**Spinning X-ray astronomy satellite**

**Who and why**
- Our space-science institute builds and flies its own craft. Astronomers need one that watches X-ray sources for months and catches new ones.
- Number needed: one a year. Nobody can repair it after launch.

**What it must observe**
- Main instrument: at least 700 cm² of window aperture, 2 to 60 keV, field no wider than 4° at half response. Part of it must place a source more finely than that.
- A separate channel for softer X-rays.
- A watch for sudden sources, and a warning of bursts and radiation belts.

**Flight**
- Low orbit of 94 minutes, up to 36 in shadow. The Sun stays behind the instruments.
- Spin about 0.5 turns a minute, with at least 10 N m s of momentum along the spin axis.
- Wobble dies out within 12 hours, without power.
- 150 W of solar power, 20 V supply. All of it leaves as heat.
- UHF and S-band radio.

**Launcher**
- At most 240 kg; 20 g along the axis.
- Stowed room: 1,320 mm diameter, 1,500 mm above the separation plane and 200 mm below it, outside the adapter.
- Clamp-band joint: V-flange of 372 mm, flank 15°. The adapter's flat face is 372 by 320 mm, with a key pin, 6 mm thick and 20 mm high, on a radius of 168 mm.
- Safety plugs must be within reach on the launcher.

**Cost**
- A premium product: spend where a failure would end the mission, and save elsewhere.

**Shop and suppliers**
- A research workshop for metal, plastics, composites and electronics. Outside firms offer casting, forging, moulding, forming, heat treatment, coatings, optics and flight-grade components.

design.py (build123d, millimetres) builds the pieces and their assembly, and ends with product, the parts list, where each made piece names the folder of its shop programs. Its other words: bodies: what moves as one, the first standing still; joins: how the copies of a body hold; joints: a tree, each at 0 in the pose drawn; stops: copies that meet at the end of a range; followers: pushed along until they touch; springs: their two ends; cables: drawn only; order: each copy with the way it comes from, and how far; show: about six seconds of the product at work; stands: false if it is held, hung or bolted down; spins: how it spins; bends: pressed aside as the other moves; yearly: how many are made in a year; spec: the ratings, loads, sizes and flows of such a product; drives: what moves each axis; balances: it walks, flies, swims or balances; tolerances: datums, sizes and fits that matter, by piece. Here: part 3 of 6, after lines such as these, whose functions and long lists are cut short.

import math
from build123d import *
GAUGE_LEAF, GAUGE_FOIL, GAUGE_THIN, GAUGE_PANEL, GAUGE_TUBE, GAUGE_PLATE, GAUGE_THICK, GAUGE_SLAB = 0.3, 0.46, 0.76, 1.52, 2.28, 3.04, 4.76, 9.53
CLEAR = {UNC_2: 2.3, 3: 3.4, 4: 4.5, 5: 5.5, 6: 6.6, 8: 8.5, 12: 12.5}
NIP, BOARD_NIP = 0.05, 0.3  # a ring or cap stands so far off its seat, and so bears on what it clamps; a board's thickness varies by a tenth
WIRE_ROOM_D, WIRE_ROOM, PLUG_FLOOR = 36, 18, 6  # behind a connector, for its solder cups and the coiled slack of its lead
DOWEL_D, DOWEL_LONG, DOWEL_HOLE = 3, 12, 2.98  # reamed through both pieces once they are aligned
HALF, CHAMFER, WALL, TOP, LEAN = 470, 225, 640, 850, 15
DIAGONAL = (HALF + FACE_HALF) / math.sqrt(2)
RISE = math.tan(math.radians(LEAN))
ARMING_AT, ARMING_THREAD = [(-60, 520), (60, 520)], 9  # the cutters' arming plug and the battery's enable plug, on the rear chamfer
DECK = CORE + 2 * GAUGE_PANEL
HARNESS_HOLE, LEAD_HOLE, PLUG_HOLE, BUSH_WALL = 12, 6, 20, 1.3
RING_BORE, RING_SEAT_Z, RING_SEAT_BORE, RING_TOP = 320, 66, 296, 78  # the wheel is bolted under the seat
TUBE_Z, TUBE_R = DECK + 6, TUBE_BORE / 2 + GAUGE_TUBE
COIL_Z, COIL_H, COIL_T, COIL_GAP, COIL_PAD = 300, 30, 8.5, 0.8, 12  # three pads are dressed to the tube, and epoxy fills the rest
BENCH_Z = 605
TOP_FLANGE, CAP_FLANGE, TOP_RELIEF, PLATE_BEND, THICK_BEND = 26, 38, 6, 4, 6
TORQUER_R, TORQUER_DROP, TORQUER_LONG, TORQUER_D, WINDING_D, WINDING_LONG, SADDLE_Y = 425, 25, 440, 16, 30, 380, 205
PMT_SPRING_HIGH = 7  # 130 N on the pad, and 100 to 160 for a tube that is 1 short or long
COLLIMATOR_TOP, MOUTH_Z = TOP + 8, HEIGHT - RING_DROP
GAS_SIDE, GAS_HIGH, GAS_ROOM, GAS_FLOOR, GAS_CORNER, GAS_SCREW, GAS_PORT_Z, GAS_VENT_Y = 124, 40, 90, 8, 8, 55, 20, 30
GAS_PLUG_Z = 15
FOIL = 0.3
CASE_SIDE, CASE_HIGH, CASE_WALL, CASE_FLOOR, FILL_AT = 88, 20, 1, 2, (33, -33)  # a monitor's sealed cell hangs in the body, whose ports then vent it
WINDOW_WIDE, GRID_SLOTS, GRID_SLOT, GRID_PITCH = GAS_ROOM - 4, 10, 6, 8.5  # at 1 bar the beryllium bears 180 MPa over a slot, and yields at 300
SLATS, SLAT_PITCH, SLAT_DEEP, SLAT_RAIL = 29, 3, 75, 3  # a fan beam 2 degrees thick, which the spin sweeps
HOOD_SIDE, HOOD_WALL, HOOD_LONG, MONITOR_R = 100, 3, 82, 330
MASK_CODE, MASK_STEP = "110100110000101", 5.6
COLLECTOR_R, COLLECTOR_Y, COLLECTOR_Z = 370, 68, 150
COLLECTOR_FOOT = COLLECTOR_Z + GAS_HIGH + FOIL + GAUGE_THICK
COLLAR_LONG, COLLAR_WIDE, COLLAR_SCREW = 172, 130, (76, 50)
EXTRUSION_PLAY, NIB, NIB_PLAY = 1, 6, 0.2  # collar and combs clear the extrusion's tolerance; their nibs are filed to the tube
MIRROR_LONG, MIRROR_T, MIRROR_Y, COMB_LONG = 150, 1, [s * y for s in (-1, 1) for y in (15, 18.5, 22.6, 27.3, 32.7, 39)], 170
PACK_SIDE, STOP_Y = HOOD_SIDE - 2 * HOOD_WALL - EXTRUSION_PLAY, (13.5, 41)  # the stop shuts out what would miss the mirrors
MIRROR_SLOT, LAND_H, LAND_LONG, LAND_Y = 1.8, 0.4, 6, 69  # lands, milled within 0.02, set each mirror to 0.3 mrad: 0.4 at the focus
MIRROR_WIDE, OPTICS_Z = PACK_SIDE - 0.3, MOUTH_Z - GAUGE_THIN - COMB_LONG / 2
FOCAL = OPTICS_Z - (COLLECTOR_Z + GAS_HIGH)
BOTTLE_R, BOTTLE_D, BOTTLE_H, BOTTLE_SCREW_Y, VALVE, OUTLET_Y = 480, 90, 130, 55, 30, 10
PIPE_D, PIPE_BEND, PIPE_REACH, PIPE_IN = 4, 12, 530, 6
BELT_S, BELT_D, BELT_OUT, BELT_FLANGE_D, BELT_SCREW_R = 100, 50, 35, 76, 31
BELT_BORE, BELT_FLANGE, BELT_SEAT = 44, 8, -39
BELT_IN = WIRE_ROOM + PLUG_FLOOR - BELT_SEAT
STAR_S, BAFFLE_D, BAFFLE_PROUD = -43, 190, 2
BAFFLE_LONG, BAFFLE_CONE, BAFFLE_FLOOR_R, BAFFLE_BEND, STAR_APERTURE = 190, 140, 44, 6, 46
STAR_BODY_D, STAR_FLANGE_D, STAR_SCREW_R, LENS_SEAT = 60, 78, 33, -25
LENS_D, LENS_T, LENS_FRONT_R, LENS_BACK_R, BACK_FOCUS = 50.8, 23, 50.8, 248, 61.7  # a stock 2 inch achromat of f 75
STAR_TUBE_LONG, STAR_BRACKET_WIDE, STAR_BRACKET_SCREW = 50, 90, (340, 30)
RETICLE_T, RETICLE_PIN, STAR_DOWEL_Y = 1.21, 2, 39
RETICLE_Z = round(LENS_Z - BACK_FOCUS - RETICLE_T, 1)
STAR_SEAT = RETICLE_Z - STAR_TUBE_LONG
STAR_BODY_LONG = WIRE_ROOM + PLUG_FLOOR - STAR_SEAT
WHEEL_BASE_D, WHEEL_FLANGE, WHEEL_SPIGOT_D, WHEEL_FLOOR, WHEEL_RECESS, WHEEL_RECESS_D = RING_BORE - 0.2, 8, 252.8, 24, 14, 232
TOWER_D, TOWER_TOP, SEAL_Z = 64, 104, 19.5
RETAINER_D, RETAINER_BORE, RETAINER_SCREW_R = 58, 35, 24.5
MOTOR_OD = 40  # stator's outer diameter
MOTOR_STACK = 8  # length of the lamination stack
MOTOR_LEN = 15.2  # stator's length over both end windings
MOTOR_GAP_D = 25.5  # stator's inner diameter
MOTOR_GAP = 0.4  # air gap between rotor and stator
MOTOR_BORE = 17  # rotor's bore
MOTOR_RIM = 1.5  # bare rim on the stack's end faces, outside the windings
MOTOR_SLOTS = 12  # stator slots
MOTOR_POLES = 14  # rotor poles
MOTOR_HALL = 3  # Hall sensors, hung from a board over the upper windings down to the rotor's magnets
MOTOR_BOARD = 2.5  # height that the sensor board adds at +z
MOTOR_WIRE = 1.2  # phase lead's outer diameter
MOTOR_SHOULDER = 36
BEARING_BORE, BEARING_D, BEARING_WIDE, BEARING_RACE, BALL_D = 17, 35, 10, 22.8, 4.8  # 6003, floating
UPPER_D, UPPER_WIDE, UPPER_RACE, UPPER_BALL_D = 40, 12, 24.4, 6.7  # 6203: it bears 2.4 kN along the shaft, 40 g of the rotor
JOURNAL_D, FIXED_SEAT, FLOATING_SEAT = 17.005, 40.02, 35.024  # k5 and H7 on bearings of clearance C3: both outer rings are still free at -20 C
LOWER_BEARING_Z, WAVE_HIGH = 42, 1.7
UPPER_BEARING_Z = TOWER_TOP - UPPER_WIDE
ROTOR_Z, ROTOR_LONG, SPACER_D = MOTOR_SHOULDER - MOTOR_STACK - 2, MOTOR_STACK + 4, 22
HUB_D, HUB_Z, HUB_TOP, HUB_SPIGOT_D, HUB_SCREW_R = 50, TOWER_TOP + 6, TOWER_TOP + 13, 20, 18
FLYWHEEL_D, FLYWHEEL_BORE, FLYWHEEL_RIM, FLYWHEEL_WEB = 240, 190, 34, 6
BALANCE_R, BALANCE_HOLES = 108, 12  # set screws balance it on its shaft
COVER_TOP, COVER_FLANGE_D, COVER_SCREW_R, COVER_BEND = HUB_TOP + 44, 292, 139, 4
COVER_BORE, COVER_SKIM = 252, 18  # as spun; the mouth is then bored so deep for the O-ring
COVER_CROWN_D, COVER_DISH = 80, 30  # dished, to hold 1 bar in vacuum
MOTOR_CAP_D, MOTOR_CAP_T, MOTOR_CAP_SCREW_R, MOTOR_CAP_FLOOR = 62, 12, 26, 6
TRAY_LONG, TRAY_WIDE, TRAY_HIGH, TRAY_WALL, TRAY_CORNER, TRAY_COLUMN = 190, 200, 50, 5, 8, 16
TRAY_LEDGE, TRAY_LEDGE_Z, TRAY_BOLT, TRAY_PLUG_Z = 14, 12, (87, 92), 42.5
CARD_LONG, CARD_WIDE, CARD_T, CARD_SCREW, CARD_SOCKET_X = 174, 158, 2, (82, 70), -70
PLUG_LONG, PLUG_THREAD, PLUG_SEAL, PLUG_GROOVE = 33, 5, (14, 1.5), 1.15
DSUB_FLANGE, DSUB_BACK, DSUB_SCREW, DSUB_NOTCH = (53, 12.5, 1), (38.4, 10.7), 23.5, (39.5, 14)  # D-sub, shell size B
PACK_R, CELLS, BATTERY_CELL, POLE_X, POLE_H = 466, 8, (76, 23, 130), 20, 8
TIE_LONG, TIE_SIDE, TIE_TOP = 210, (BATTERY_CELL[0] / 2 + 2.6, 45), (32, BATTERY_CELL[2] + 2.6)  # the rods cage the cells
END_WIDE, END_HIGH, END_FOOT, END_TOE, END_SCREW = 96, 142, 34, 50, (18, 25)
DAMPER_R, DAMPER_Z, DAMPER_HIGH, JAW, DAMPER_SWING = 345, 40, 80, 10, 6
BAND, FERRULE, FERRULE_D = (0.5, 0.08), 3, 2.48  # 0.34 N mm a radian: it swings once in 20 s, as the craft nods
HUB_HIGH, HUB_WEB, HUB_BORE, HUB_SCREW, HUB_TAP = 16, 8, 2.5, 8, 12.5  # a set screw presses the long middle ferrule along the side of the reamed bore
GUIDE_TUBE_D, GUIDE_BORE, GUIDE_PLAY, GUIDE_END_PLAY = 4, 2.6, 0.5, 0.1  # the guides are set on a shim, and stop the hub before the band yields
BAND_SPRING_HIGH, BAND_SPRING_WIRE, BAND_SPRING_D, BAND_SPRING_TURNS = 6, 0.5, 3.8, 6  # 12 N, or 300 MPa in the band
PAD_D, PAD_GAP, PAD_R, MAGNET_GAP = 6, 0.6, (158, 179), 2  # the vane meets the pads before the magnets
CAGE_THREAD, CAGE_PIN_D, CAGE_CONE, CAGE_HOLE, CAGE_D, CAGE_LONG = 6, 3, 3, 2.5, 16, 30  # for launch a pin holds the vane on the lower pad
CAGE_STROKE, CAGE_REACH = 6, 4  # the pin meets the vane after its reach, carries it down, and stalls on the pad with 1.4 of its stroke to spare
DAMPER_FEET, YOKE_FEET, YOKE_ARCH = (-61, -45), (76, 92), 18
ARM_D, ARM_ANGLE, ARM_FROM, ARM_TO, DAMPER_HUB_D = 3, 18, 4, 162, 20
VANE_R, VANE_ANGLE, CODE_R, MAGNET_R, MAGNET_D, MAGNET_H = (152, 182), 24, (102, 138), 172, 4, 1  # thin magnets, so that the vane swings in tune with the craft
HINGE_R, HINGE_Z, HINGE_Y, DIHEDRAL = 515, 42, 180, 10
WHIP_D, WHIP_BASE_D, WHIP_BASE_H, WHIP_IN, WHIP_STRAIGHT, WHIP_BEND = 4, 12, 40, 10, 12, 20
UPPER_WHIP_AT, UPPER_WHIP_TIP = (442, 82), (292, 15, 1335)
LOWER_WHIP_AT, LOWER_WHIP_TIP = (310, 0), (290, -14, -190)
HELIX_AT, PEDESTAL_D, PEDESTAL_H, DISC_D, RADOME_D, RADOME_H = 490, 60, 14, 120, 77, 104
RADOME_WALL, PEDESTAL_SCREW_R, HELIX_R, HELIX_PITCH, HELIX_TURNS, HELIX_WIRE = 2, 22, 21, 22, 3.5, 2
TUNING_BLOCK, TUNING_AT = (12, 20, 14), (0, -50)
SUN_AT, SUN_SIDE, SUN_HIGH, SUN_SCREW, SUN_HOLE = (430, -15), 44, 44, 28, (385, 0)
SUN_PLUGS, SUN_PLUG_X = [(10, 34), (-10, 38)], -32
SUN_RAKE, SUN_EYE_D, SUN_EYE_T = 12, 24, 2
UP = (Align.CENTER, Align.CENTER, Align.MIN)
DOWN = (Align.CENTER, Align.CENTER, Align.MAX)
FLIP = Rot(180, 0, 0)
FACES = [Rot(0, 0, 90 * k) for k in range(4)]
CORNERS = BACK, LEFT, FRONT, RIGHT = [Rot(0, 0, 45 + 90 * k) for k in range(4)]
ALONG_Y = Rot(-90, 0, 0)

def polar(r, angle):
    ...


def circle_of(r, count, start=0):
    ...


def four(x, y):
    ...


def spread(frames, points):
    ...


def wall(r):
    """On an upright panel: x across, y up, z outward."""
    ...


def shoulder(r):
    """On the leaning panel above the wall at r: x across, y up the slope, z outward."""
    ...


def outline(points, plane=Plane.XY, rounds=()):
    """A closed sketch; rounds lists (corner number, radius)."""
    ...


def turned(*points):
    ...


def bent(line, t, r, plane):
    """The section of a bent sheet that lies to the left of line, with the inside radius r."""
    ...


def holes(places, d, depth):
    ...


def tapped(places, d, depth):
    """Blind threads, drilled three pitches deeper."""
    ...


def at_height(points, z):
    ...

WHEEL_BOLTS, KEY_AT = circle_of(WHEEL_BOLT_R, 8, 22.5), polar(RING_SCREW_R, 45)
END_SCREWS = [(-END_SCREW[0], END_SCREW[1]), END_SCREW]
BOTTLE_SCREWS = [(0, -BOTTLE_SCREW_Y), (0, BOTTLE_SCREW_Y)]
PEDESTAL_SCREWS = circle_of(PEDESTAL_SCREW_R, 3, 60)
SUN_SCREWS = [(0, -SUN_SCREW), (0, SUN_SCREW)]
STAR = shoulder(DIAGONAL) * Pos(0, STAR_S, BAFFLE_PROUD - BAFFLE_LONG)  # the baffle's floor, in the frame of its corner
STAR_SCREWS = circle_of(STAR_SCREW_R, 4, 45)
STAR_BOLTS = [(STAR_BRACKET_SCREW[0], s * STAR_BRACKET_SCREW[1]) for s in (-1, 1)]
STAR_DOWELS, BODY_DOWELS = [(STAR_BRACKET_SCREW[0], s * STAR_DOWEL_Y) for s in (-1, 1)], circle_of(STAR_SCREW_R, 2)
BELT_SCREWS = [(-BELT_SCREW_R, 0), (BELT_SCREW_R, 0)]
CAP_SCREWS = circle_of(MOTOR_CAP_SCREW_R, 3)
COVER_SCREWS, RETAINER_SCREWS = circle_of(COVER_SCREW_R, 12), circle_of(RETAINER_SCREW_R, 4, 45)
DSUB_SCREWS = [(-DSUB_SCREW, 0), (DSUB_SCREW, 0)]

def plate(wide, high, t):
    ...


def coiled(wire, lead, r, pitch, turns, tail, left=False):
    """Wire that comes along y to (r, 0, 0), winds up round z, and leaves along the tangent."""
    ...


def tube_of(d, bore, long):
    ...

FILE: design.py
def make_tray_socket():
    with BuildPart() as socket:
        Box(*DSUB_FLANGE, align=UP)
        Box(*DSUB_BACK, PLUG_THREAD, align=DOWN)
        extrude(outline([(-20, 0), (20, 0), (20, 20), (6, PLUG_LONG), (-6, PLUG_LONG), (-20, 20)], Plane.XZ), DSUB_BACK[1] / 2, both=True)  # plug and boot
        holes(at_height(DSUB_SCREWS, DSUB_FLANGE[2]), 3.1, DSUB_FLANGE[2])
    return socket.part


def make_umbilical_socket():
    with BuildPart() as socket:
        turned((0, -PLUG_THREAD), (6, -PLUG_THREAD), (6, 0), (9, 0), (9, 6), (6, 6), (6, 2), (0, 2))
    return socket.part


def make_arming_socket():
    with BuildPart() as socket:
        turned((0, -ARMING_THREAD), (6, -ARMING_THREAD), (6, 0), (9, 0), (9, 4), (7.5, 4), (7.5, 18), (6, 20), (0, 20))
    return socket.part


# ---- Proportional counters, transient monitor and soft collector

GAS_SCREWS = four(GAS_SCREW, GAS_SCREW)
GAS_PLUG = Rot(0, 0, 180) * wall(GAS_SIDE / 2) * Pos(0, GAS_PLUG_Z)
GAS_PORTS = [wall(GAS_SIDE / 2) * Pos(0, GAS_PORT_Z), GAS_PLUG * Pos(GAS_VENT_Y, GAS_PORT_Z - GAS_PLUG_Z)]  # a collector's gas is flushed in at one wall and out at the other


def make_gas_counter_body():
    rim = (GAS_SIDE - GAS_ROOM) / 2
    with BuildPart() as body:
        with BuildSketch():
            RectangleRounded(GAS_SIDE, GAS_SIDE, 6)
        extrude(amount=GAS_HIGH)
        with BuildSketch(Plane.XY.offset(GAS_FLOOR)):
            RectangleRounded(GAS_ROOM, GAS_ROOM, GAS_CORNER)
        extrude(amount=GAS_HIGH, mode=Mode.SUBTRACT)
        tapped(at_height(GAS_SCREWS, GAS_HIGH), 4, 12)
        holes([GAS_PLUG], 12, rim)
        holes(GAS_PORTS, PIPE_D + 0.1, rim)
    return body.part


def make_monitor_anode():
    side = CASE_SIDE - 2 * CASE_WALL - 1
    with BuildPart() as frame:
        with BuildSketch():
            RectangleRounded(side, side, GAS_CORNER)
            Rectangle(side - 10, side - 10, mode=Mode.SUBTRACT)
        extrude(amount=5)
        with Locations((0, 0, 4)):
            with GridLocations(15, 1, 5, 1):
                Box(0.4, side - 6, 0.4)  # resistive wires: the share of the charge at their two ends gives y within 1
    return frame.part


def make_anode_frame():
    with BuildPart() as frame:
        add(make_monitor_anode())
        with Locations((5.5 - GAS_ROOM / 2, 0, 5)):
            Box(6, 40, 12, align=UP)  # bias supply and both preamplifiers, in gas that is always flushed
    return frame.part


def make_monitor_case():
    with BuildPart() as case:
        with BuildSketch():
            RectangleRounded(CASE_SIDE, CASE_SIDE, GAS_CORNER)
        extrude(amount=CASE_HIGH)
        with BuildSketch(Plane.XY.offset(CASE_FLOOR)):
            RectangleRounded(CASE_SIDE - 2 * CASE_WALL, CASE_SIDE - 2 * CASE_WALL, GAS_CORNER - CASE_WALL)
        extrude(amount=CASE_HIGH, mode=Mode.SUBTRACT)
        holes([(*FILL_AT, CASE_FLOOR)], PIPE_D, CASE_FLOOR)
    return case.part


def make_fill_tube():
    r = PIPE_D / 2
    with BuildPart() as tube:
        turned((r - 0.8, -CASE_FLOOR), (r, -CASE_FLOOR), (r, 8), (0.6, 11), (0, 11), (0, 8), (r - 0.8, 6))
    return tube.part


def make_vent_valve():
    with BuildPart() as valve:
        turned((1, -PIPE_IN), (PIPE_D / 2, -PIPE_IN), (PIPE_D / 2, 0), (8, 0), (8, 22), (1, 22))
    return valve.part


def gas_plate(t, slits=()):
    """A plate to the counter body's outline; slits lists (place, width)."""
    with BuildPart() as part:
        with BuildSketch():
            RectangleRounded(GAS_SIDE, GAS_SIDE, 6)
            with Locations(*GAS_SCREWS):
                Circle(CLEAR[4] / 2, mode=Mode.SUBTRACT)
            for y, wide in slits:
                with Locations((0, y)):
                    RectangleRounded(WINDOW_WIDE, wide, 1, mode=Mode.SUBTRACT)
        extrude(amount=t)
    return part.part

def make_window_foil():
    return gas_plate(FOIL)


def grid_slots():
    """The bars between them run along the wires, and cast no shadow in y."""
    with BuildSketch() as slots:
        with GridLocations(GRID_PITCH, 1, GRID_SLOTS, 1):
            SlotOverall(WINDOW_WIDE, GRID_SLOT, rotation=90)
    return slots.sketch


def make_window_grid():
    with BuildPart() as grid:
        add(gas_plate(GAUGE_THICK))
        extrude(grid_slots(), GAUGE_THICK, mode=Mode.SUBTRACT)
    return grid.part


def make_coded_mask():
    runs, start = [], 0
    for run in MASK_CODE.split("0"):
        if run:
            runs.append(((start + (len(run) - len(MASK_CODE)) / 2) * MASK_STEP, len(run) * MASK_STEP))
        start += len(run) + 1
    return gas_plate(GAUGE_THIN, runs)


def make_slat_mask():
    """Shuts out what would pass beside the slats."""
    return gas_plate(GAUGE_THIN, [(0, (SLATS - 1) * SLAT_PITCH)])


SLAT_AT = [(SLAT_PITCH * (k - SLATS // 2), 0) for k in range(SLATS)]


def make_slat():
    return plate(PACK_SIDE, SLAT_DEEP, GAUGE_LEAF)


def make_slat_comb():
    with BuildPart() as comb:
        with BuildSketch():
            Rectangle(PACK_SIDE, SLAT_DEEP + 2 * SLAT_RAIL)
            with GridLocations(1, SLAT_DEEP - NIB, 1, 2):
                Rectangle(PACK_SIDE + EXTRUSION_PLAY - NIB_PLAY, NIB)
            with Locations(*SLAT_AT):
                Rectangle(GAUGE_FOIL, SLAT_DEEP + 0.2, mode=Mode.SUBTRACT)
        extrude(amount=GAUGE_FOIL)
    return comb.part


def square_tube(long):
    with BuildPart() as tube:
        with BuildSketch():
            RectangleRounded(HOOD_SIDE, HOOD_SIDE, HOOD_WALL)
            Rectangle(HOOD_SIDE - 2 * HOOD_WALL, HOOD_SIDE - 2 * HOOD_WALL, mode=Mode.SUBTRACT)
        extrude(amount=long)
    return tube.part


def make_monitor_hood():
    return square_tube(HOOD_LONG)


def make_collector_tube():
    return square_tube(MOUTH_Z - COLLECTOR_FOOT)


def make_collector_collar():
    with BuildPart() as collar:
        with BuildSketch():
            RectangleRounded(COLLAR_LONG, COLLAR_WIDE, 8)
            RectangleRounded(HOOD_SIDE + EXTRUSION_PLAY, HOOD_SIDE + EXTRUSION_PLAY, HOOD_WALL, mode=Mode.SUBTRACT)
            with PolarLocations((HOOD_SIDE + NIB_PLAY) / 2, 4):
                Rectangle(EXTRUSION_PLAY, NIB, align=(Align.MIN, Align.CENTER))
        extrude(amount=GAUGE_THICK)
        holes(at_height(four(*COLLAR_SCREW), GAUGE_THICK), CLEAR[4], GAUGE_THICK)
        holes(at_height(GAS_SCREWS, GAUGE_THICK), 8, GAUGE_THICK)  # for the driver
    return collar.part


# On each mirror's gilded face, x pointing into the glass
MIRRORS = [Pos(y, 0) * Rot(0, 0, 180 * (y < 0) - math.degrees(math.atan(y / FOCAL)) / 2) for y in MIRROR_Y]  # each grazes at half its angle to the focus; their parabolic sag, under 0.1, is left out


def make_mirror_comb(stock=0):
    """While the glue sets, both combs stand on a surface plate, and wedges hold each mirror's face on its lands."""
    with BuildPart() as comb:
        with BuildSketch():
            with Locations((0, -stock / 2)):
                Rectangle(PACK_SIDE, COMB_LONG + stock)
            with GridLocations(1, MIRROR_LONG, 1, 2):
                Rectangle(PACK_SIDE + EXTRUSION_PLAY - NIB_PLAY, NIB)
            with Locations(*spread(MIRRORS, [(MIRROR_SLOT / 2 - LAND_H, 0)])):
                Rectangle(MIRROR_SLOT, MIRROR_LONG + 0.3, mode=Mode.SUBTRACT)
            with Locations(*spread(MIRRORS, [(stock, -LAND_Y), (stock, LAND_Y)])):
                Rectangle(2 * LAND_H + stock, LAND_LONG, align=(Align.MAX, Align.CENTER))
        extrude(amount=GAUGE_PANEL)
    return comb.part


def make_aperture_stop():
    with BuildPart() as stop:
        with BuildSketch():
            Rectangle(PACK_SIDE, PACK_SIDE)
            with GridLocations(1, sum(STOP_Y), 1, 2):
                Rectangle(PACK_SIDE - 6, STOP_Y[1] - STOP_Y[0], mode=Mode.SUBTRACT)
        extrude(amount=GAUGE_THIN)
    return stop.part


def make_mirror():
    return plate(MIRROR_WIDE, MIRROR_LONG, MIRROR_T)


PORT_Z = COLLECTOR_Z + GAS_PORT_Z - DECK


def make_gas_bottle():
    r = BOTTLE_D / 2
    with BuildPart() as bottle:
        revolve(outline([(0, 0), (r, 0), (r, BOTTLE_H), (0, BOTTLE_H)], Plane.XZ, [(2, 30)]), Axis.Z)
        with BuildSketch():
            SlotCenterToCenter(2 * BOTTLE_SCREW_Y, 22, rotation=90)
        extrude(amount=6)
        with Locations((0, 0, BOTTLE_H)):
            Box(VALVE, 2 * VALVE, VALVE, align=UP)  # regulator and latch valve
        holes(at_height(BOTTLE_SCREWS, 6), CLEAR[5], 6)
        holes(spread([wall(VALVE / 2)], [(-OUTLET_Y, PORT_Z), (OUTLET_Y, PORT_Z)]), PIPE_D + 0.1, PIPE_IN + 2)
    return bottle.part


PIPE_PATH = [(BOTTLE_R + VALVE / 2 - PIPE_IN, OUTLET_Y), (PIPE_REACH, OUTLET_Y), (PIPE_REACH, COLLECTOR_Y), (COLLECTOR_R + GAS_SIDE / 2 - PIPE_IN, COLLECTOR_Y)]


def make_gas_pipe():
    with BuildPart() as pipe:
        with BuildLine() as path:
            FilletPolyline(*PIPE_PATH, radius=PIPE_BEND)
        with BuildSketch(Plane(PIPE_PATH[0], z_dir=(1, 0, 0))):
            Circle(PIPE_D / 2)
            Circle(PIPE_D / 2 - 1, mode=Mode.SUBTRACT)
        sweep(path=path.line)
    return pipe.part


def make_belt_monitor_housing():
    r, under = BELT_D / 2, -GAUGE_PANEL
    with BuildPart() as housing:
        turned((6, -BELT_IN), (r, -BELT_IN), (r, under - BELT_FLANGE), (BELT_FLANGE_D / 2, under - BELT_FLANGE), (BELT_FLANGE_D / 2, under), (r, under), (r, BELT_OUT),
               (BELT_BORE / 2, BELT_OUT), (BELT_BORE / 2, BELT_SEAT), (WIRE_ROOM_D / 2, BELT_SEAT), (WIRE_ROOM_D / 2, PLUG_FLOOR - BELT_IN), (6, PLUG_FLOOR - BELT_IN))
        holes(at_height(BELT_SCREWS, under), 4, BELT_FLANGE)
    return housing.part


def make_scintillator():
    return tube_of(BELT_BORE - 0.2, 0, BELT_OUT - BELT_SEAT)


# ---- Star sensor: z is the line of sight

BAFFLE_MANDREL = [(STAR_APERTURE / 2, GAUGE_PANEL), (BAFFLE_FLOOR_R, GAUGE_PANEL), (BAFFLE_D / 2 - GAUGE_PANEL, BAFFLE_CONE), (BAFFLE_D / 2 - GAUGE_PANEL, BAFFLE_LONG)]


def make_star_baffle():
    with BuildPart() as baffle:
        revolve(bent(BAFFLE_MANDREL[::-1], GAUGE_PANEL, BAFFLE_BEND, Plane.XZ), Axis.Z)
        holes(at_height(STAR_SCREWS, GAUGE_PANEL), CLEAR[4], GAUGE_PANEL)
    return baffle.part


def make_star_bracket():
    low = (STAR * Pos(0, -STAR_BRACKET_WIDE / 2)).position
    line = [(low.X, low.Z), (low.X - (BENCH_Z - low.Z) * RISE, BENCH_Z), (STAR_BRACKET_SCREW[0] - 12, BENCH_Z)]
    with BuildPart() as bracket:
        extrude(bent(line, GAUGE_THICK, THICK_BEND, Plane.XZ), STAR_BRACKET_WIDE / 2, both=True)
        holes([STAR], STAR_APERTURE, GAUGE_THICK)
        holes(spread([STAR], STAR_SCREWS), CLEAR[4], GAUGE_THICK)
        holes(at_height(STAR_BOLTS, BENCH_Z), 4, GAUGE_THICK)
        holes(spread([STAR], BODY_DOWELS) + at_height(STAR_DOWELS, BENCH_Z), DOWEL_HOLE, GAUGE_THICK)
    return bracket.part


RETICLE_PIN_AT = wall(STAR_BODY_D / 2) * Pos(0, RETICLE_Z + RETICLE_PIN / 2 + 0.05)


def make_star_sensor_body():
    floor = PLUG_FLOOR - STAR_BODY_LONG
    with BuildPart() as body:
        turned((6, -STAR_BODY_LONG), (STAR_BODY_D / 2, -STAR_BODY_LONG), (STAR_BODY_D / 2, -8), (STAR_FLANGE_D / 2, -8), (STAR_FLANGE_D / 2, 0), (LENS_D / 2 + 0.1, 0),
               (LENS_D / 2 + 0.1, LENS_SEAT), (STAR_APERTURE / 2, LENS_SEAT), (STAR_APERTURE / 2, STAR_SEAT), (WIRE_ROOM_D / 2, STAR_SEAT), (WIRE_ROOM_D / 2, floor), (6, floor))
        holes(STAR_SCREWS, 4, 8)
        holes(BODY_DOWELS, DOWEL_HOLE, 8)
        holes([RETICLE_PIN_AT], RETICLE_PIN + 0.05, 8)
    return body.part


def make_star_lens():
    r = LENS_D / 2
    back, front = (radius - math.sqrt(radius**2 - r**2) for radius in (LENS_BACK_R, LENS_FRONT_R))
    with BuildPart() as lens:
        with BuildSketch(Plane.XZ):
            with BuildLine():
                TangentArc((0, 0), (r, back), tangent=(1, 0))
                Line((r, back), (r, LENS_T - front))
                TangentArc((0, LENS_T), (r, LENS_T - front), tangent=(1, 0))
                Line((0, LENS_T), (0, 0))
            make_face()
        revolve(axis=Axis.Z)
    return lens.part


def make_focus_shim():
    """Chosen from the gauges 0.46 to 2.66 on a collimator, before the lens is bonded."""
    return tube_of(LENS_D - 0.2, STAR_APERTURE, GAUGE_PANEL)


def make_star_tube():
    return tube_of(STAR_APERTURE - 0.2, 0, STAR_TUBE_LONG)


def make_star_reticle():
    with BuildPart() as reticle:
        with BuildSketch():
            Circle(STAR_APERTURE / 2 - 0.05)
            with Locations((STAR_APERTURE / 2, 0)):
                Rectangle(7, RETICLE_PIN + 0.1, mode=Mode.SUBTRACT)  # the pin sets it to the spin axis
            with Locations(Pos(-8, 0) * Rot(0, 0, 15), Pos(8, 0) * Rot(0, 0, -15)):
                Rectangle(1.2, 28, mode=Mode.SUBTRACT)  # V slits: the time between two pulses gives a star's elevation
        extrude(amount=RETICLE_T)
    return reticle.part


# ---- Momentum wheel


def make_wheel_base():
    r, seat, shoulder_z = WHEEL_SPIGOT_D / 2 - 0.1, BEARING_D / 2, LOWER_BEARING_Z + BEARING_WIDE + WAVE_HIGH
    fixed, floating, top = FIXED_SEAT / 2, FLOATING_SEAT / 2, TOWER_TOP - NIP
    with BuildPart() as base:
        turned((WHEEL_RECESS_D / 2, 0), (WHEEL_BASE_D / 2, 0), (WHEEL_BASE_D / 2, WHEEL_FLANGE - 1), (WHEEL_BASE_D / 2 - 1, WHEEL_FLANGE), (r, WHEEL_FLANGE),
               (r, SEAL_Z - 1.4), (r - 1.45, SEAL_Z - 1.4), (r - 1.45, SEAL_Z + 1.4), (r, SEAL_Z + 1.4),  # groove for a 2 mm O-ring
               (r, WHEEL_FLOOR - 1), (r - 0.5, WHEEL_FLOOR), (TOWER_D / 2, WHEEL_FLOOR), (TOWER_D / 2, WHEEL_FLOOR + 12), (RETAINER_D / 2, WHEEL_FLOOR + 18), (RETAINER_D / 2, top),
               (UPPER_D / 2 + 0.5, top), (fixed, top - 0.5), (fixed, UPPER_BEARING_Z), (RETAINER_BORE / 2, UPPER_BEARING_Z), (RETAINER_BORE / 2, UPPER_BEARING_Z - 2),
               (seat - 3, UPPER_BEARING_Z - 2), (seat - 3, shoulder_z), (floating, shoulder_z),
               (floating, LOWER_BEARING_Z - 0.5), (seat + 0.5, LOWER_BEARING_Z - 1), (MOTOR_OD / 2 - 1, LOWER_BEARING_Z - 1), (MOTOR_OD / 2 - 1, MOTOR_SHOULDER), (MOTOR_OD / 2 + 0.025, MOTOR_SHOULDER),
               (MOTOR_OD / 2 + 0.025, WHEEL_RECESS + 1), (MOTOR_OD / 2 + 0.5, WHEEL_RECESS), (WHEEL_RECESS_D / 2, WHEEL_RECESS))
        holes(at_height(WHEEL_BOLTS, WHEEL_FLANGE), CLEAR[5], WHEEL_FLANGE)
        holes(at_height(COVER_SCREWS, WHEEL_FLANGE), 4, WHEEL_FLANGE)
        tapped([Pos(*point, WHEEL_RECESS) * FLIP for point in CAP_SCREWS], 3, 9)
        tapped(at_height(RETAINER_SCREWS, top), 3, 6.5)
    return base.part


def make_bearing_retainer():
    with BuildPart() as retainer:
        add(tube_of(RETAINER_D, RETAINER_BORE, GAUGE_PLATE))
        holes(at_height(RETAINER_SCREWS, GAUGE_PLATE), CLEAR[3], GAUGE_PLATE)
    return retainer.part


def make_wheel_shaft(stock=0):
    r, seat, end = BEARING_BORE / 2, JOURNAL_D / 2 + stock, ROTOR_Z + 0.3
    with BuildPart() as shaft:
        turned((0, end), (r - 0.5, end), (r - 0.015, end + 1), (r - 0.015, LOWER_BEARING_Z - 1), (seat, LOWER_BEARING_Z - 0.5), (seat, TOWER_TOP), (SPACER_D / 2, TOWER_TOP), (SPACER_D / 2, HUB_Z),
               (HUB_D / 2, HUB_Z), (HUB_D / 2, HUB_TOP), (HUB_SPIGOT_D / 2 - 0.015, HUB_TOP), (HUB_SPIGOT_D / 2 - 0.015, HUB_TOP + 4.5), (HUB_SPIGOT_D / 2 - 0.5, HUB_TOP + 5), (0, HUB_TOP + 5))
        tapped([Pos(0, 0, end) * FLIP], 6, 12)
        holes(at_height(circle_of(HUB_SCREW_R, 4), HUB_TOP), 4, HUB_TOP - HUB_Z)
    return shaft.part


def make_flywheel():
    r, low = FLYWHEEL_D / 2, FLYWHEEL_WEB - FLYWHEEL_RIM
    with BuildPart() as flywheel:
        turned((HUB_SPIGOT_D / 2, 0), (FLYWHEEL_BORE / 2 - 3, 0), (FLYWHEEL_BORE / 2, -3), (FLYWHEEL_BORE / 2, low), (r - 1, low), (r, low + 1), (r, FLYWHEEL_WEB - 1), (r - 1, FLYWHEEL_WEB), (HUB_SPIGOT_D / 2, FLYWHEEL_WEB))
        holes(at_height(circle_of(HUB_SCREW_R, 4), FLYWHEEL_WEB), CLEAR[4], FLYWHEEL_WEB)
        tapped(at_height(circle_of(BALANCE_R, BALANCE_HOLES), FLYWHEEL_WEB), 4, 10)
    return flywheel.part


def make_bearing_spacer():
    return tube_of(SPACER_D, BEARING_BORE + 0.1, UPPER_BEARING_Z - LOWER_BEARING_Z - BEARING_WIDE)


def make_rotor_spacer():
    return tube_of(SPACER_D, BEARING_BORE + 0.1, LOWER_BEARING_Z - ROTOR_Z - ROTOR_LONG)


def make_rotor_washer():
    return tube_of(SPACER_D, CLEAR[6], GAUGE_PLATE)


def bearing_ring(d, bore, ball, mode, outside=BEARING_D, wide=BEARING_WIDE):
    """The row of balls goes with the outer ring, and runs in the inner ring's groove."""
    with BuildPart() as ring:
        add(tube_of(d, bore, wide))
        with Locations((0, 0, wide / 2)):
            Torus((outside + BEARING_BORE) / 4, ball / 2, mode=mode)
    return ring.part


def make_bearing_inner():
    return bearing_ring(BEARING_RACE, BEARING_BORE, BALL_D + 0.1, Mode.SUBTRACT)


def make_bearing_outer():
    return bearing_ring(BEARING_D, BEARING_RACE + 0.2, BALL_D, Mode.ADD)


def make_upper_inner():
    return bearing_ring(UPPER_RACE, BEARING_BORE, UPPER_BALL_D + 0.1, Mode.SUBTRACT, UPPER_D, UPPER_WIDE)


def make_upper_outer():
    return bearing_ring(UPPER_D, UPPER_RACE + 0.2, UPPER_BALL_D, Mode.ADD, UPPER_D, UPPER_WIDE)


def wave_ring(d, bore, t, high):
    wave, turns = (high - t) / 2, range(0, 360, 10)
    rims = [Edge.make_spline([(*polar(size / 2, a), wave + polar(wave, 3 * a)[0]) for a in turns], periodic=True) for size in (bore, d)]
    with BuildPart() as washer:
        extrude(Face.make_surface_from_curves(*rims), amount=t, dir=(0, 0, 1))
    return washer.part


def make_wave_washer():
    return wave_ring(34.6, 29, 0.4, WAVE_HIGH)


def make_tube_spring():
    return wave_ring(85, 76, 0.9, PMT_SPRING_HIGH)


def make_motor_stack():
    with BuildPart() as stack:
        with Locations((0, 0, MOTOR_STACK / 2)):
            Cylinder(MOTOR_OD / 2, MOTOR_STACK)
            Cylinder(MOTOR_GAP_D / 2, MOTOR_STACK, mode=Mode.SUBTRACT)
        with Locations((0, 0, MOTOR_STACK / 2)):
            with PolarLocations(MOTOR_GAP_D / 2, MOTOR_SLOTS):
                Box(2.4, 1.2, MOTOR_STACK, mode=Mode.SUBTRACT)  # slot mouths between the teeth
    return stack.part


def make_motor_windings():
    tall = (MOTOR_LEN - MOTOR_STACK) / 2
    outer, inner = MOTOR_OD / 2 - MOTOR_RIM, MOTOR_GAP_D / 2 + 1.3
    with BuildPart() as windings:
        for z in (-tall / 2, MOTOR_STACK + tall / 2):
            with Locations((0, 0, z)):
                Cylinder(outer, tall)
                Cylinder(inner, tall, mode=Mode.SUBTRACT)
        ends = windings.edges().filter_by(GeomType.CIRCLE).group_by(Axis.Z)
        chamfer(ends[0] + ends[-1], tall * 0.3)
        for z in (-tall, MOTOR_STACK + tall):
            with Locations((0, 0, z)):
                with PolarLocations((outer + inner) / 2, MOTOR_SLOTS):
                    Box(outer - inner + 2, 0.5 + MOTOR_OD / 150, tall * 1.5, mode=Mode.SUBTRACT)  # between the coils
    return windings.part


def make_motor_rotor():
    outer = MOTOR_GAP_D / 2 - MOTOR_GAP
    with BuildPart() as rotor:
        with Locations((0, 0, MOTOR_STACK / 2)):
            Cylinder(outer, MOTOR_STACK + 4)  # the magnets stand 2 mm out at each end
            Cylinder(MOTOR_BORE / 2, MOTOR_STACK + 4, mode=Mode.SUBTRACT)
            with PolarLocations(outer, MOTOR_POLES):
                Box((outer - MOTOR_BORE / 2) * 1.1, 0.5, MOTOR_STACK + 4, mode=Mode.SUBTRACT)  # between the magnets
    return rotor.part


def make_motor_leads():
    top = (MOTOR_LEN + MOTOR_STACK) / 2
    mid = (MOTOR_OD / 2 - MOTOR_RIM + MOTOR_GAP_D / 2 + 1.3) / 2
    with BuildPart() as leads:
        for k in (-1, 0, 1):
            with Locations(Location((0, 0, 0), (0, 0, 180 + (k + 0.5) * 360 / MOTOR_SLOTS)) * Location((mid, 0, top + 7.5))):
                Cylinder(MOTOR_WIRE / 2, 15)
        if MOTOR_HALL:
            with BuildPart(mode=Mode.ADD):
                with Locations((0, 0, top + 0.6)):
                    Cylinder(mid + 2, 1.2)
                    Cylinder(MOTOR_GAP_D / 2 + 0.4, 1.2, mode=Mode.SUBTRACT)
                    Box(MOTOR_OD, MOTOR_OD, 9, align=(Align.MAX, Align.CENTER, Align.CENTER), mode=Mode.SUBTRACT)
                for k in (-1, 0, 1):  # the sensors reach down beside the magnets' ends, 120 electrical degrees apart
                    with Locations(Location((0, 0, 0), (0, 0, k * 240 / MOTOR_POLES)) * Location((MOTOR_GAP_D / 2 + 0.65, 0, MOTOR_STACK + 0.2))):
                        Box(1, 2.8, top + 0.8 - MOTOR_STACK, align=(Align.CENTER, Align.CENTER, Align.MIN))
                for k in (-2, -1, 0, 1, 2):
                    with Locations((mid, k * 1.4, top + MOTOR_BOARD / 2)):
                        Box(1.2, 1.2, MOTOR_BOARD)  # pads of the five thin sensor leads
    return leads.part


def make_motor_cap():
    r = MOTOR_OD / 2 - 0.05
    with BuildPart() as cap:
        turned((6, -MOTOR_CAP_T), (MOTOR_CAP_D / 2, -MOTOR_CAP_T), (MOTOR_CAP_D / 2, 0), (r, 0), (r, 2), (r - 1.1, 2), (r - 1.1, 4.1), (r, 4.1), (r, 5), (r - 0.3, 5.6), (r - 2.5, 5.6),
               (r - 2.5, MOTOR_CAP_FLOOR - MOTOR_CAP_T), (6, MOTOR_CAP_FLOOR - MOTOR_CAP_T))
        holes(CAP_SCREWS, CLEAR[3], MOTOR_CAP_T)
    return cap.part


COVER_MANDREL = [(0, GAUGE_PLATE), (COVER_CROWN_D / 2, GAUGE_PLATE), (COVER_BORE / 2, GAUGE_PLATE + COVER_DISH), (COVER_BORE / 2, COVER_TOP - WHEEL_FLANGE), (COVER_FLANGE_D / 2, COVER_TOP - WHEEL_FLANGE)]


def make_wheel_cover():
    with BuildPart() as cover:
        revolve(bent(COVER_MANDREL[::-1], GAUGE_PLATE, COVER_BEND, Plane.XZ), Axis.Z)
        holes([(0, 0, COVER_TOP - WHEEL_FLANGE)], WHEEL_SPIGOT_D, COVER_SKIM)
        holes(at_height(COVER_SCREWS, COVER_TOP - WHEEL_FLANGE), CLEAR[4], GAUGE_PLATE)
    return cover.part


def o_ring(bore, cord):
    with BuildPart() as ring:
        Torus((bore + cord) / 2, cord / 2)
    return ring.part


# ---- Magnetic torquers and nutation damper


def make_spin_coil():
    with BuildPart() as coil:
        add(tube_of(2 * (TUBE_R + COIL_T), 2 * (TUBE_R + COIL_GAP), COIL_H))
        with PolarLocations(TUBE_R + 0.1, 3, 60):
            Box(2 * COIL_GAP, COIL_PAD, COIL_H, align=(Align.MIN, Align.CENTER, Align.MIN))
    return coil.part


def make_torquer_core():
    return tube_of(TORQUER_D, 0, TORQUER_LONG)


def make_torquer_winding():
    return tube_of(WINDING_D, TORQUER_D + 0.2, WINDING_LONG)


def make_torquer_saddle():
    with BuildPart() as saddle:
        extrude(outline([(-15, -15), (15, -15), (15, TORQUER_DROP), (-15, TORQUER_DROP)], Plane.XZ, [(0, 10), (1, 10)]), GAUGE_SLAB / 2, both=True)
        holes([Pos(0, GAUGE_SLAB / 2) * ALONG_Y], TORQUER_D + 0.3, GAUGE_SLAB)
        tapped([(0, 0, TORQUER_DROP)], 4, 9)
    return saddle.part


def make_damper_frame():
    heel = DAMPER_FEET[0] - 8
    with BuildPart() as frame:
        extrude(outline([(heel, 0), (10, 0), (10, JAW), (-23, JAW), (-23, DAMPER_HIGH - JAW), (10, DAMPER_HIGH - JAW), (10, DAMPER_HIGH), (-35, DAMPER_HIGH), (-35, JAW), (heel, JAW)],
                        Plane.XZ, [(3, 5), (4, 5), (7, 8), (8, 3)]), GAUGE_SLAB / 2, both=True)
        holes([(x, 0, JAW) for x in DAMPER_FEET], CLEAR[4], JAW)
        holes([(0, 0, DAMPER_HIGH)], GUIDE_TUBE_D + 0.1, DAMPER_HIGH)
    return frame.part


def make_torsion_band():
    with BuildPart() as band:
        Box(*BAND, DAMPER_HIGH - FERRULE)
        Cylinder(FERRULE_D / 2, HUB_WEB)
        with Locations((0, 0, FERRULE - DAMPER_HIGH / 2)):
            Cylinder(FERRULE_D / 2, FERRULE - 0.5, align=DOWN)
        with Locations((0, 0, DAMPER_HIGH / 2 + BAND_SPRING_HIGH)):
            Cylinder(FERRULE_D / 2, FERRULE + BAND_SPRING_HIGH, align=DOWN)  # slides in its guide
            Cylinder(FERRULE_D, 1, align=UP)
    return band.part


def make_band_spring():
    return coiled(BAND_SPRING_WIRE, 0, BAND_SPRING_D / 2, (BAND_SPRING_HIGH - BAND_SPRING_WIRE) / BAND_SPRING_TURNS, BAND_SPRING_TURNS, 0)


def make_band_guide():
    return tube_of(GUIDE_TUBE_D, GUIDE_BORE, (DAMPER_HIGH - HUB_WEB) / 2 - GUIDE_END_PLAY)


def make_damper_hub(bore=HUB_BORE):
    with BuildPart() as hub:
        Cylinder(DAMPER_HUB_D / 2, HUB_HIGH)
        holes([(0, 0, HUB_HIGH / 2)], bore, HUB_HIGH)
        holes([Pos(0, 0, HUB_HIGH / 2), FLIP * Pos(0, 0, HUB_HIGH / 2)], GUIDE_TUBE_D + 2 * GUIDE_PLAY, (HUB_HIGH - HUB_WEB) / 2)
        holes([Rot(0, 0, s * ARM_ANGLE) * wall(DAMPER_HUB_D / 2) for s in (-1, 1)], ARM_D + 0.1, DAMPER_HUB_D / 2 - ARM_FROM - 1.5)
        tapped([Rot(0, 0, 90) * wall(DAMPER_HUB_D / 2)], 3, HUB_TAP)
    return hub.part


def make_damper_arm():
    return tube_of(ARM_D, 0, ARM_TO - ARM_FROM - 1.5)


def sector(radii, start, end):
    with BuildSketch() as sketch:
        with BuildLine():
            for r in radii:
                CenterArc((0, 0), r, start, end - start)
            for angle in (start, end):
                Line(polar(radii[0], angle), polar(radii[1], angle))
        make_face()
    return sketch.sketch


def make_damper_vane():
    with BuildPart() as vane:
        extrude(sector(VANE_R, -VANE_ANGLE, VANE_ANGLE), GAUGE_PLATE, dir=(0, 0, 1))
        holes([(PAD_R[0], 0, GAUGE_PLATE)], CAGE_HOLE, GAUGE_PLATE)
    return vane.part


def make_damper_mask():
    with BuildPart() as mask:
        extrude(sector(CODE_R, -ARM_ANGLE - 3, ARM_ANGLE + 3), GAUGE_FOIL, dir=(0, 0, 1))
        for track in range(4):  # Gray code of the angle; the inner track tells the side
            r, step = CODE_R[0] + 4 + 8 * track, 15 / 2**track
            start = step / 2 - 15 if track else 0
            for k in range(2**track):
                extrude(sector((r, r + 4), start + 2 * k * step, start + (2 * k + 1) * step), GAUGE_FOIL, dir=(0, 0, 1), mode=Mode.SUBTRACT)
    return mask.part


VANE_Z = DAMPER_Z - ARM_D / 2 - GAUGE_PLATE
POLES_Z = (VANE_Z - MAGNET_GAP - MAGNET_H, VANE_Z + GAUGE_PLATE + MAGNET_GAP + MAGNET_H)
PAD_H, YOKE_TOP = MAGNET_H + MAGNET_GAP - PAD_GAP, POLES_Z[1] + JAW


def make_magnet_yoke():
    toe, step, nose, throat, (low, high) = YOKE_FEET[0] - 8, YOKE_FEET[1] + 8, PAD_R[0] - 8, VANE_R[1] + 4, POLES_Z
    arch = [(HELIX_AT - DAMPER_R + x, z) for x, z in ((-10, 0), (-10, YOKE_ARCH), (10, YOKE_ARCH), (10, 0))]  # over the helix's feeder
    with BuildPart() as yoke:
        extrude(outline([(toe, 0), *arch, (throat + 10, 0), (throat + 10, YOKE_TOP), (nose, YOKE_TOP), (nose, high), (throat, high), (throat, low), (step, low), (step, JAW), (toe, JAW)],
                        Plane.XZ, [(2, 5), (3, 5), (6, 6), (9, 2), (10, 2), (12, 2)]), GAUGE_SLAB / 2, both=True)
        holes([(x, 0, JAW) for x in YOKE_FEET], CLEAR[4], JAW)
        holes([(PAD_R[0], 0, YOKE_TOP)], CAGE_THREAD, JAW)
    return yoke.part


def make_vane_pad():
    return tube_of(PAD_D, 0, PAD_H)


def make_cage_actuator():
    with BuildPart() as actuator:
        Cylinder(CAGE_THREAD / 2, JAW, align=DOWN)
        Cylinder(CAGE_D / 2, CAGE_LONG, align=UP)
        holes([Pos(0, 0, -JAW) * FLIP], CAGE_PIN_D + 0.06, JAW + CAGE_LONG / 2)
    return actuator.part


def make_cage_pin():
    tip = VANE_Z + GAUGE_PLATE - YOKE_TOP + CAGE_REACH - CAGE_CONE * (CAGE_HOLE - 1) / (CAGE_PIN_D - 1)
    with BuildPart() as pin:
        turned((0, tip), (0.5, tip), (CAGE_PIN_D / 2, tip + CAGE_CONE), (CAGE_PIN_D / 2, CAGE_LONG / 2), (0, CAGE_LONG / 2))
    return pin.part


def make_angle_detector():
    back, nose, slot = CODE_R[0] - 12, CODE_R[1] - 2, DAMPER_Z + ARM_D / 2
    with BuildPart() as detector:
        extrude(outline([(back, POLES_Z[0]), (nose, POLES_Z[0]), (nose, slot - 2), (back + 9, slot - 2), (back + 9, slot + 2.5), (nose, slot + 2.5), (nose, slot + 10), (back, slot + 10)], Plane.XZ), 6, both=True)
    return detector.part


# ---- Electronics and battery

TRAY_PLUG = Rot(0, 0, 180) * wall(TRAY_LONG / 2) * Pos(0, TRAY_PLUG_Z)


def tray_room(long):
    """The cavity, clear of the four bolt columns."""
    x, y, cx, cy = long / 2, TRAY_WIDE / 2 - TRAY_WALL, TRAY_LONG / 2 - TRAY_COLUMN, TRAY_WIDE / 2 - TRAY_COLUMN
    with BuildSketch() as room:
        RectangleRounded(2 * x, 2 * cy, TRAY_CORNER)
        RectangleRounded(2 * min(cx, x), 2 * y, TRAY_CORNER)
    return room.sketch


def tray_notch():
    with BuildSketch() as notch:
        with Locations(((TRAY_WALL - TRAY_LONG) / 2, 0)):
            RectangleRounded(24, DSUB_NOTCH[0], TRAY_CORNER)
    return notch.sketch

def make_tray():
    with BuildPart() as tray:
        with BuildSketch():
            RectangleRounded(TRAY_LONG, TRAY_WIDE, 6)
        extrude(amount=TRAY_HIGH)
        for long, floor in ((TRAY_LONG - 2 * TRAY_WALL, TRAY_LEDGE_Z), (TRAY_LONG - 2 * TRAY_WALL - 2 * TRAY_LEDGE, TRAY_WALL)):
            extrude(Pos(0, 0, floor) * tray_room(long), TRAY_HIGH, mode=Mode.SUBTRACT)
        holes(at_height(four(*TRAY_BOLT), TRAY_HIGH), CLEAR[5], TRAY_HIGH)
        tapped(at_height(four(*CARD_SCREW), TRAY_LEDGE_Z), 3, 7.5)
        extrude(Pos(0, 0, TRAY_HIGH) * tray_notch(), DSUB_NOTCH[1], dir=(0, 0, -1), mode=Mode.SUBTRACT)
        holes(spread([TRAY_PLUG], DSUB_SCREWS), 3, TRAY_WALL)
    return tray.part


def make_tray_lid():
    with BuildPart() as lid:
        with BuildSketch():
            RectangleRounded(TRAY_LONG, TRAY_WIDE, 6)
        extrude(amount=GAUGE_PLATE)
        holes(at_height(four(*TRAY_BOLT), GAUGE_PLATE), CLEAR[5], GAUGE_PLATE)
    return lid.part


def card():
    with BuildPart() as board:
        Box(CARD_LONG, CARD_WIDE, CARD_T, align=UP)
        holes(at_height(four(*CARD_SCREW), CARD_T), 3.2, CARD_T)
    return board.part


def make_power_board():
    return card()


def make_drive_board():
    return card()


def make_pulse_board():
    return card()


def make_data_board():
    return card()


def make_radio_unit():
    with BuildPart() as radio:
        add(card())
        with Locations((0, 0, CARD_T)):
            Box(130, 120, 24, align=UP)
    return radio.part


def make_battery_cell():
    with BuildPart() as cell:
        Box(*BATTERY_CELL, align=UP)
        fillet(cell.edges().filter_by(Axis.Z), 2)
        with Locations((-POLE_X, 0, BATTERY_CELL[2]), (POLE_X, 0, BATTERY_CELL[2])):
            Cylinder(4, POLE_H, align=UP)
    return cell.part


def make_cell_link():
    with BuildPart() as link:
        with BuildSketch():
            SlotCenterToCenter(BATTERY_CELL[1], 12, rotation=90)
        extrude(amount=GAUGE_THIN)
    return link.part


def make_pack_fuse():
    with BuildPart() as fuse:
        add(make_cell_link())
        Box(10, 10, 6, align=UP)
    return fuse.part


TIES = [(s * x, z) for s in (-1, 1) for x, z in (TIE_SIDE, TIE_TOP)]


def make_end_plate():
    with BuildPart() as part:
        extrude(bent([(0, END_HIGH), (0, 0), (END_FOOT, 0)], GAUGE_THICK, THICK_BEND, Plane.YZ), END_WIDE / 2, both=True)
        for s in (-1, 1):  # the foot narrows, to pass the rails
            extrude(outline([(s * END_WIDE / 2, GAUGE_THICK + THICK_BEND + 1), (s * END_WIDE / 2, END_FOOT), (s * END_TOE / 2, END_FOOT)]), GAUGE_THICK, dir=(0, 0, 1), mode=Mode.SUBTRACT)
        holes([Pos(x, GAUGE_THICK, z) * ALONG_Y for x, z in TIES], CLEAR[5], GAUGE_THICK)
        holes(at_height(END_SCREWS, GAUGE_THICK), CLEAR[5], GAUGE_THICK)
    return part.part


# ---- Antennas and sun sensors


def make_whip_base():
    with BuildPart() as base:
        turned((0, -9), (3.4, -9), (4, -8.4), (4, -1.6), (3.3, -1.6), (3.3, 0), (9, 0), (9, 6), (WHIP_BASE_D / 2, 14), (WHIP_BASE_D / 2, WHIP_BASE_H - 1), (WHIP_BASE_D / 2 - 1, WHIP_BASE_H), (0, WHIP_BASE_H))
        holes([(0, 0, WHIP_BASE_H)], WHIP_D + 0.1, WHIP_IN)
        holes([(0, 0, WHIP_BASE_H)], 3.3, WHIP_BASE_H + 9)  # feeder
    return base.part


def whip_lean(foot, tip, z):
    """How far the tip lies sideways and onward from the whip's bend, and toward which bearing."""
    dx, dy = tip[0] - foot[0], tip[1] - foot[1]
    return math.hypot(dx, dy), abs(tip[2] - z) - WHIP_BASE_H - WHIP_STRAIGHT, math.degrees(math.atan2(dy, dx))


UPPER_LEAN, LOWER_LEAN = whip_lean(UPPER_WHIP_AT, UPPER_WHIP_TIP, TOP), whip_lean(LOWER_WHIP_AT, LOWER_WHIP_TIP, 0)


def whip(lean):
    with BuildPart() as rod:
        with BuildLine(Plane.XZ) as path:
            FilletPolyline((0, -WHIP_IN), (0, WHIP_STRAIGHT), (lean[0], WHIP_STRAIGHT + lean[1]), radius=WHIP_BEND)
        with BuildSketch(Plane.XY.offset(-WHIP_IN)):
            Circle(WHIP_D / 2)
        sweep(path=path.line)
    return rod.part


def make_upper_whip():
    return whip(UPPER_LEAN)


def make_lower_whip():
    return whip(LOWER_LEAN)


def make_antenna_pedestal():
    with BuildPart() as pedestal:
        add(tube_of(PEDESTAL_D, HARNESS_HOLE, PEDESTAL_H))
        holes(at_height(PEDESTAL_SCREWS, PEDESTAL_H), CLEAR[4], PEDESTAL_H)
    return pedestal.part


def make_ground_disc():
    with BuildPart() as disc:
        add(tube_of(DISC_D, 3, GAUGE_PLATE))
        holes(at_height(PEDESTAL_SCREWS, GAUGE_PLATE), CLEAR[4], GAUGE_PLATE)
        holes([(*TUNING_AT, GAUGE_PLATE)], CLEAR[3], GAUGE_PLATE)
    return disc.part


def make_tuning_block():
    """A dielectric beside the helix's foot, filed until the antenna matches its feeder."""
    with BuildPart() as block:
        Box(*TUNING_BLOCK, align=UP)
        tapped([FLIP], 3, 9)
    return block.part


FORMER_FOOT, FORMER_LONG = 8, 92


def make_helix_former():
    r = HELIX_R - HELIX_WIRE / 2 - 0.05
    with BuildPart() as former:
        turned((3, 0), (14, 0), (14, FORMER_FOOT - 2), (r, FORMER_FOOT - 2), (r, FORMER_LONG), (r - 3, FORMER_LONG), (r - 3, FORMER_FOOT + 20), (3, FORMER_FOOT + 20))
        holes([wall(14) * Pos(0, 3.5)], 3, 13)  # the feed wire
    return former.part


def make_helix():
    return coiled(HELIX_WIRE, 0, HELIX_R, HELIX_PITCH, HELIX_TURNS, 0)


def make_radome():
    r = RADOME_D / 2
    with BuildPart() as radome:
        turned((r - RADOME_WALL, 0), (r, 0), (r, RADOME_H - 2), (r - 2, RADOME_H), (0, RADOME_H), (0, RADOME_H - 3), (r - RADOME_WALL, RADOME_H - 3))
    return radome.part


SUN_EYE = Pos((SUN_SIDE - SUN_RAKE) / 2, 0, SUN_HIGH / 2) * Rot(0, 90 + math.degrees(math.atan(SUN_RAKE / SUN_HIGH)), 0)


def make_sun_sensor():
    half = SUN_SIDE / 2
    with BuildPart() as sensor:
        extrude(outline([(-half, 0), (half - SUN_RAKE, 0), (half, SUN_HIGH), (-half + 8, SUN_HIGH), (-half, SUN_HIGH - 14)], Plane.XZ), half, both=True)
        Box(16, 2 * SUN_SCREW + 12, 4, align=UP)
        with Locations(*spread([wall(SUN_PLUG_X)], SUN_PLUGS)):
            Cylinder(4, 20, align=UP)  # plugs
        holes(at_height(SUN_SCREWS, 4), CLEAR[4], 4)
        with Locations((4, 0, SUN_HIGH)):
            Box(22, 30, 3, align=DOWN, mode=Mode.SUBTRACT)  # window
        holes([SUN_EYE], SUN_EYE_D, SUN_EYE_T + 1)
    return sensor.part


# ---- Standard fasteners


def socket_screw(d, long):
    """ISO 4762."""
    head = {3: 5.5, 4: 7, 5: 8.5, 6: 10}[d] / 2
    with BuildPart() as screw:
        turned((0, -long), (0.38 * d, -long), (d / 2, 0.12 * d - long), (d / 2, 0), (head, 0), (head, 0.9 * d), (head - 0.1 * d, d), (0, d))
        with BuildSketch(Plane.XY.offset(d)):
            RegularPolygon({3: 2.5, 4: 3, 5: 4, 6: 5}[d] / 2, 6, major_radius=False)
        extrude(amount=-0.55 * d, mode=Mode.SUBTRACT)
    return screw.part


def button_screw(d, long):
    """ISO 7380."""
    head, high = {3: 5.7, 4: 7.6, 5: 9.5, 6: 10.5}[d] / 2, 0.55 * d
    with BuildPart() as screw:
        turned((0, -long), (0.38 * d, -long), (d / 2, 0.12 * d - long), (d / 2, 0), (head, 0), (head, 0.15 * high), (0.85 * head, 0.55 * high), (0.45 * head, high), (0, high))
        with BuildSketch(Plane.XY.offset(high)):
            RegularPolygon({3: 2, 4: 2.5, 5: 3, 6: 4}[d] / 2, 6, major_radius=False)
        extrude(amount=-0.6 * high, mode=Mode.SUBTRACT)
    return screw.part


def hexagon(d, high, long=0):
    """Nut (ISO 4032, ISO 4035) or bolt (ISO 4017)."""
    with BuildPart() as part:
        with BuildSketch():
            RegularPolygon({5: 8, 8: 13, 12: 18}[d] / 2, 6, major_radius=False)
        extrude(amount=high)
        if long:
            Cylinder(d / 2, long, align=DOWN)
        else:
            holes([(0, 0, high)], d, high)
    return part.part


def set_screw(d, long):
    """ISO 4026."""
    with BuildPart() as screw:
        Cylinder(d / 2, long, align=DOWN)
        with BuildSketch():
            RegularPolygon(d / 4, 6, major_radius=False)
        extrude(amount=-0.6 * d, mode=Mode.SUBTRACT)
    return screw.part


def rivet(d, grip):
    """Solid, with round heads, as set."""
    head = [(d / 2, 0), (0.875 * d, 0), (0.75 * d, 0.32 * d), (0.4 * d, 0.54 * d), (0, 0.6 * d)]
    with BuildPart() as part:
        turned(*head, *((r, -grip - z) for r, z in head[::-1]))
    return part.part


def m5_rod(long):
    with BuildPart() as rod:
        Cylinder(2.5, long, align=DOWN)
    return rod.part


def thumb_screw():
    """DIN 464 M3 x 20."""
    with BuildPart() as screw:
        turned((0, -20), (1.5, -20), (1.5, 0), (3, 0), (3, 5), (6, 5), (6, 7.5), (0, 7.5))
    return screw.part


def e_clip():
    """DIN 6799 size 4."""
    with BuildPart() as clip:
        add(tube_of(9, 4, 0.7))
        Box(5, 3.3, 2, align=(Align.MIN, Align.CENTER, Align.CENTER), mode=Mode.SUBTRACT)
    return clip.part


# ---- The places of all copies

SIDES, CHAMFERS = [f * wall(HALF) for f in FACES], [c * wall(DIAGONAL) for c in CORNERS]
SHOULDERS, CAPS = [f * shoulder(HALF) for f in FACES], [c * shoulder(DIAGONAL) for c in CORNERS]
SENSOR_WALL, SIGHT = CHAMFERS[2], FRONT * STAR
INWARD = Pos(0, 0, -GAUGE_PANEL) * FLIP
WHEEL = Pos(0, 0, RING_SEAT_Z - WHEEL_FLANGE)
HINGE_LINES = spread(FACES, [(HINGE_R, 0, HINGE_Z)])
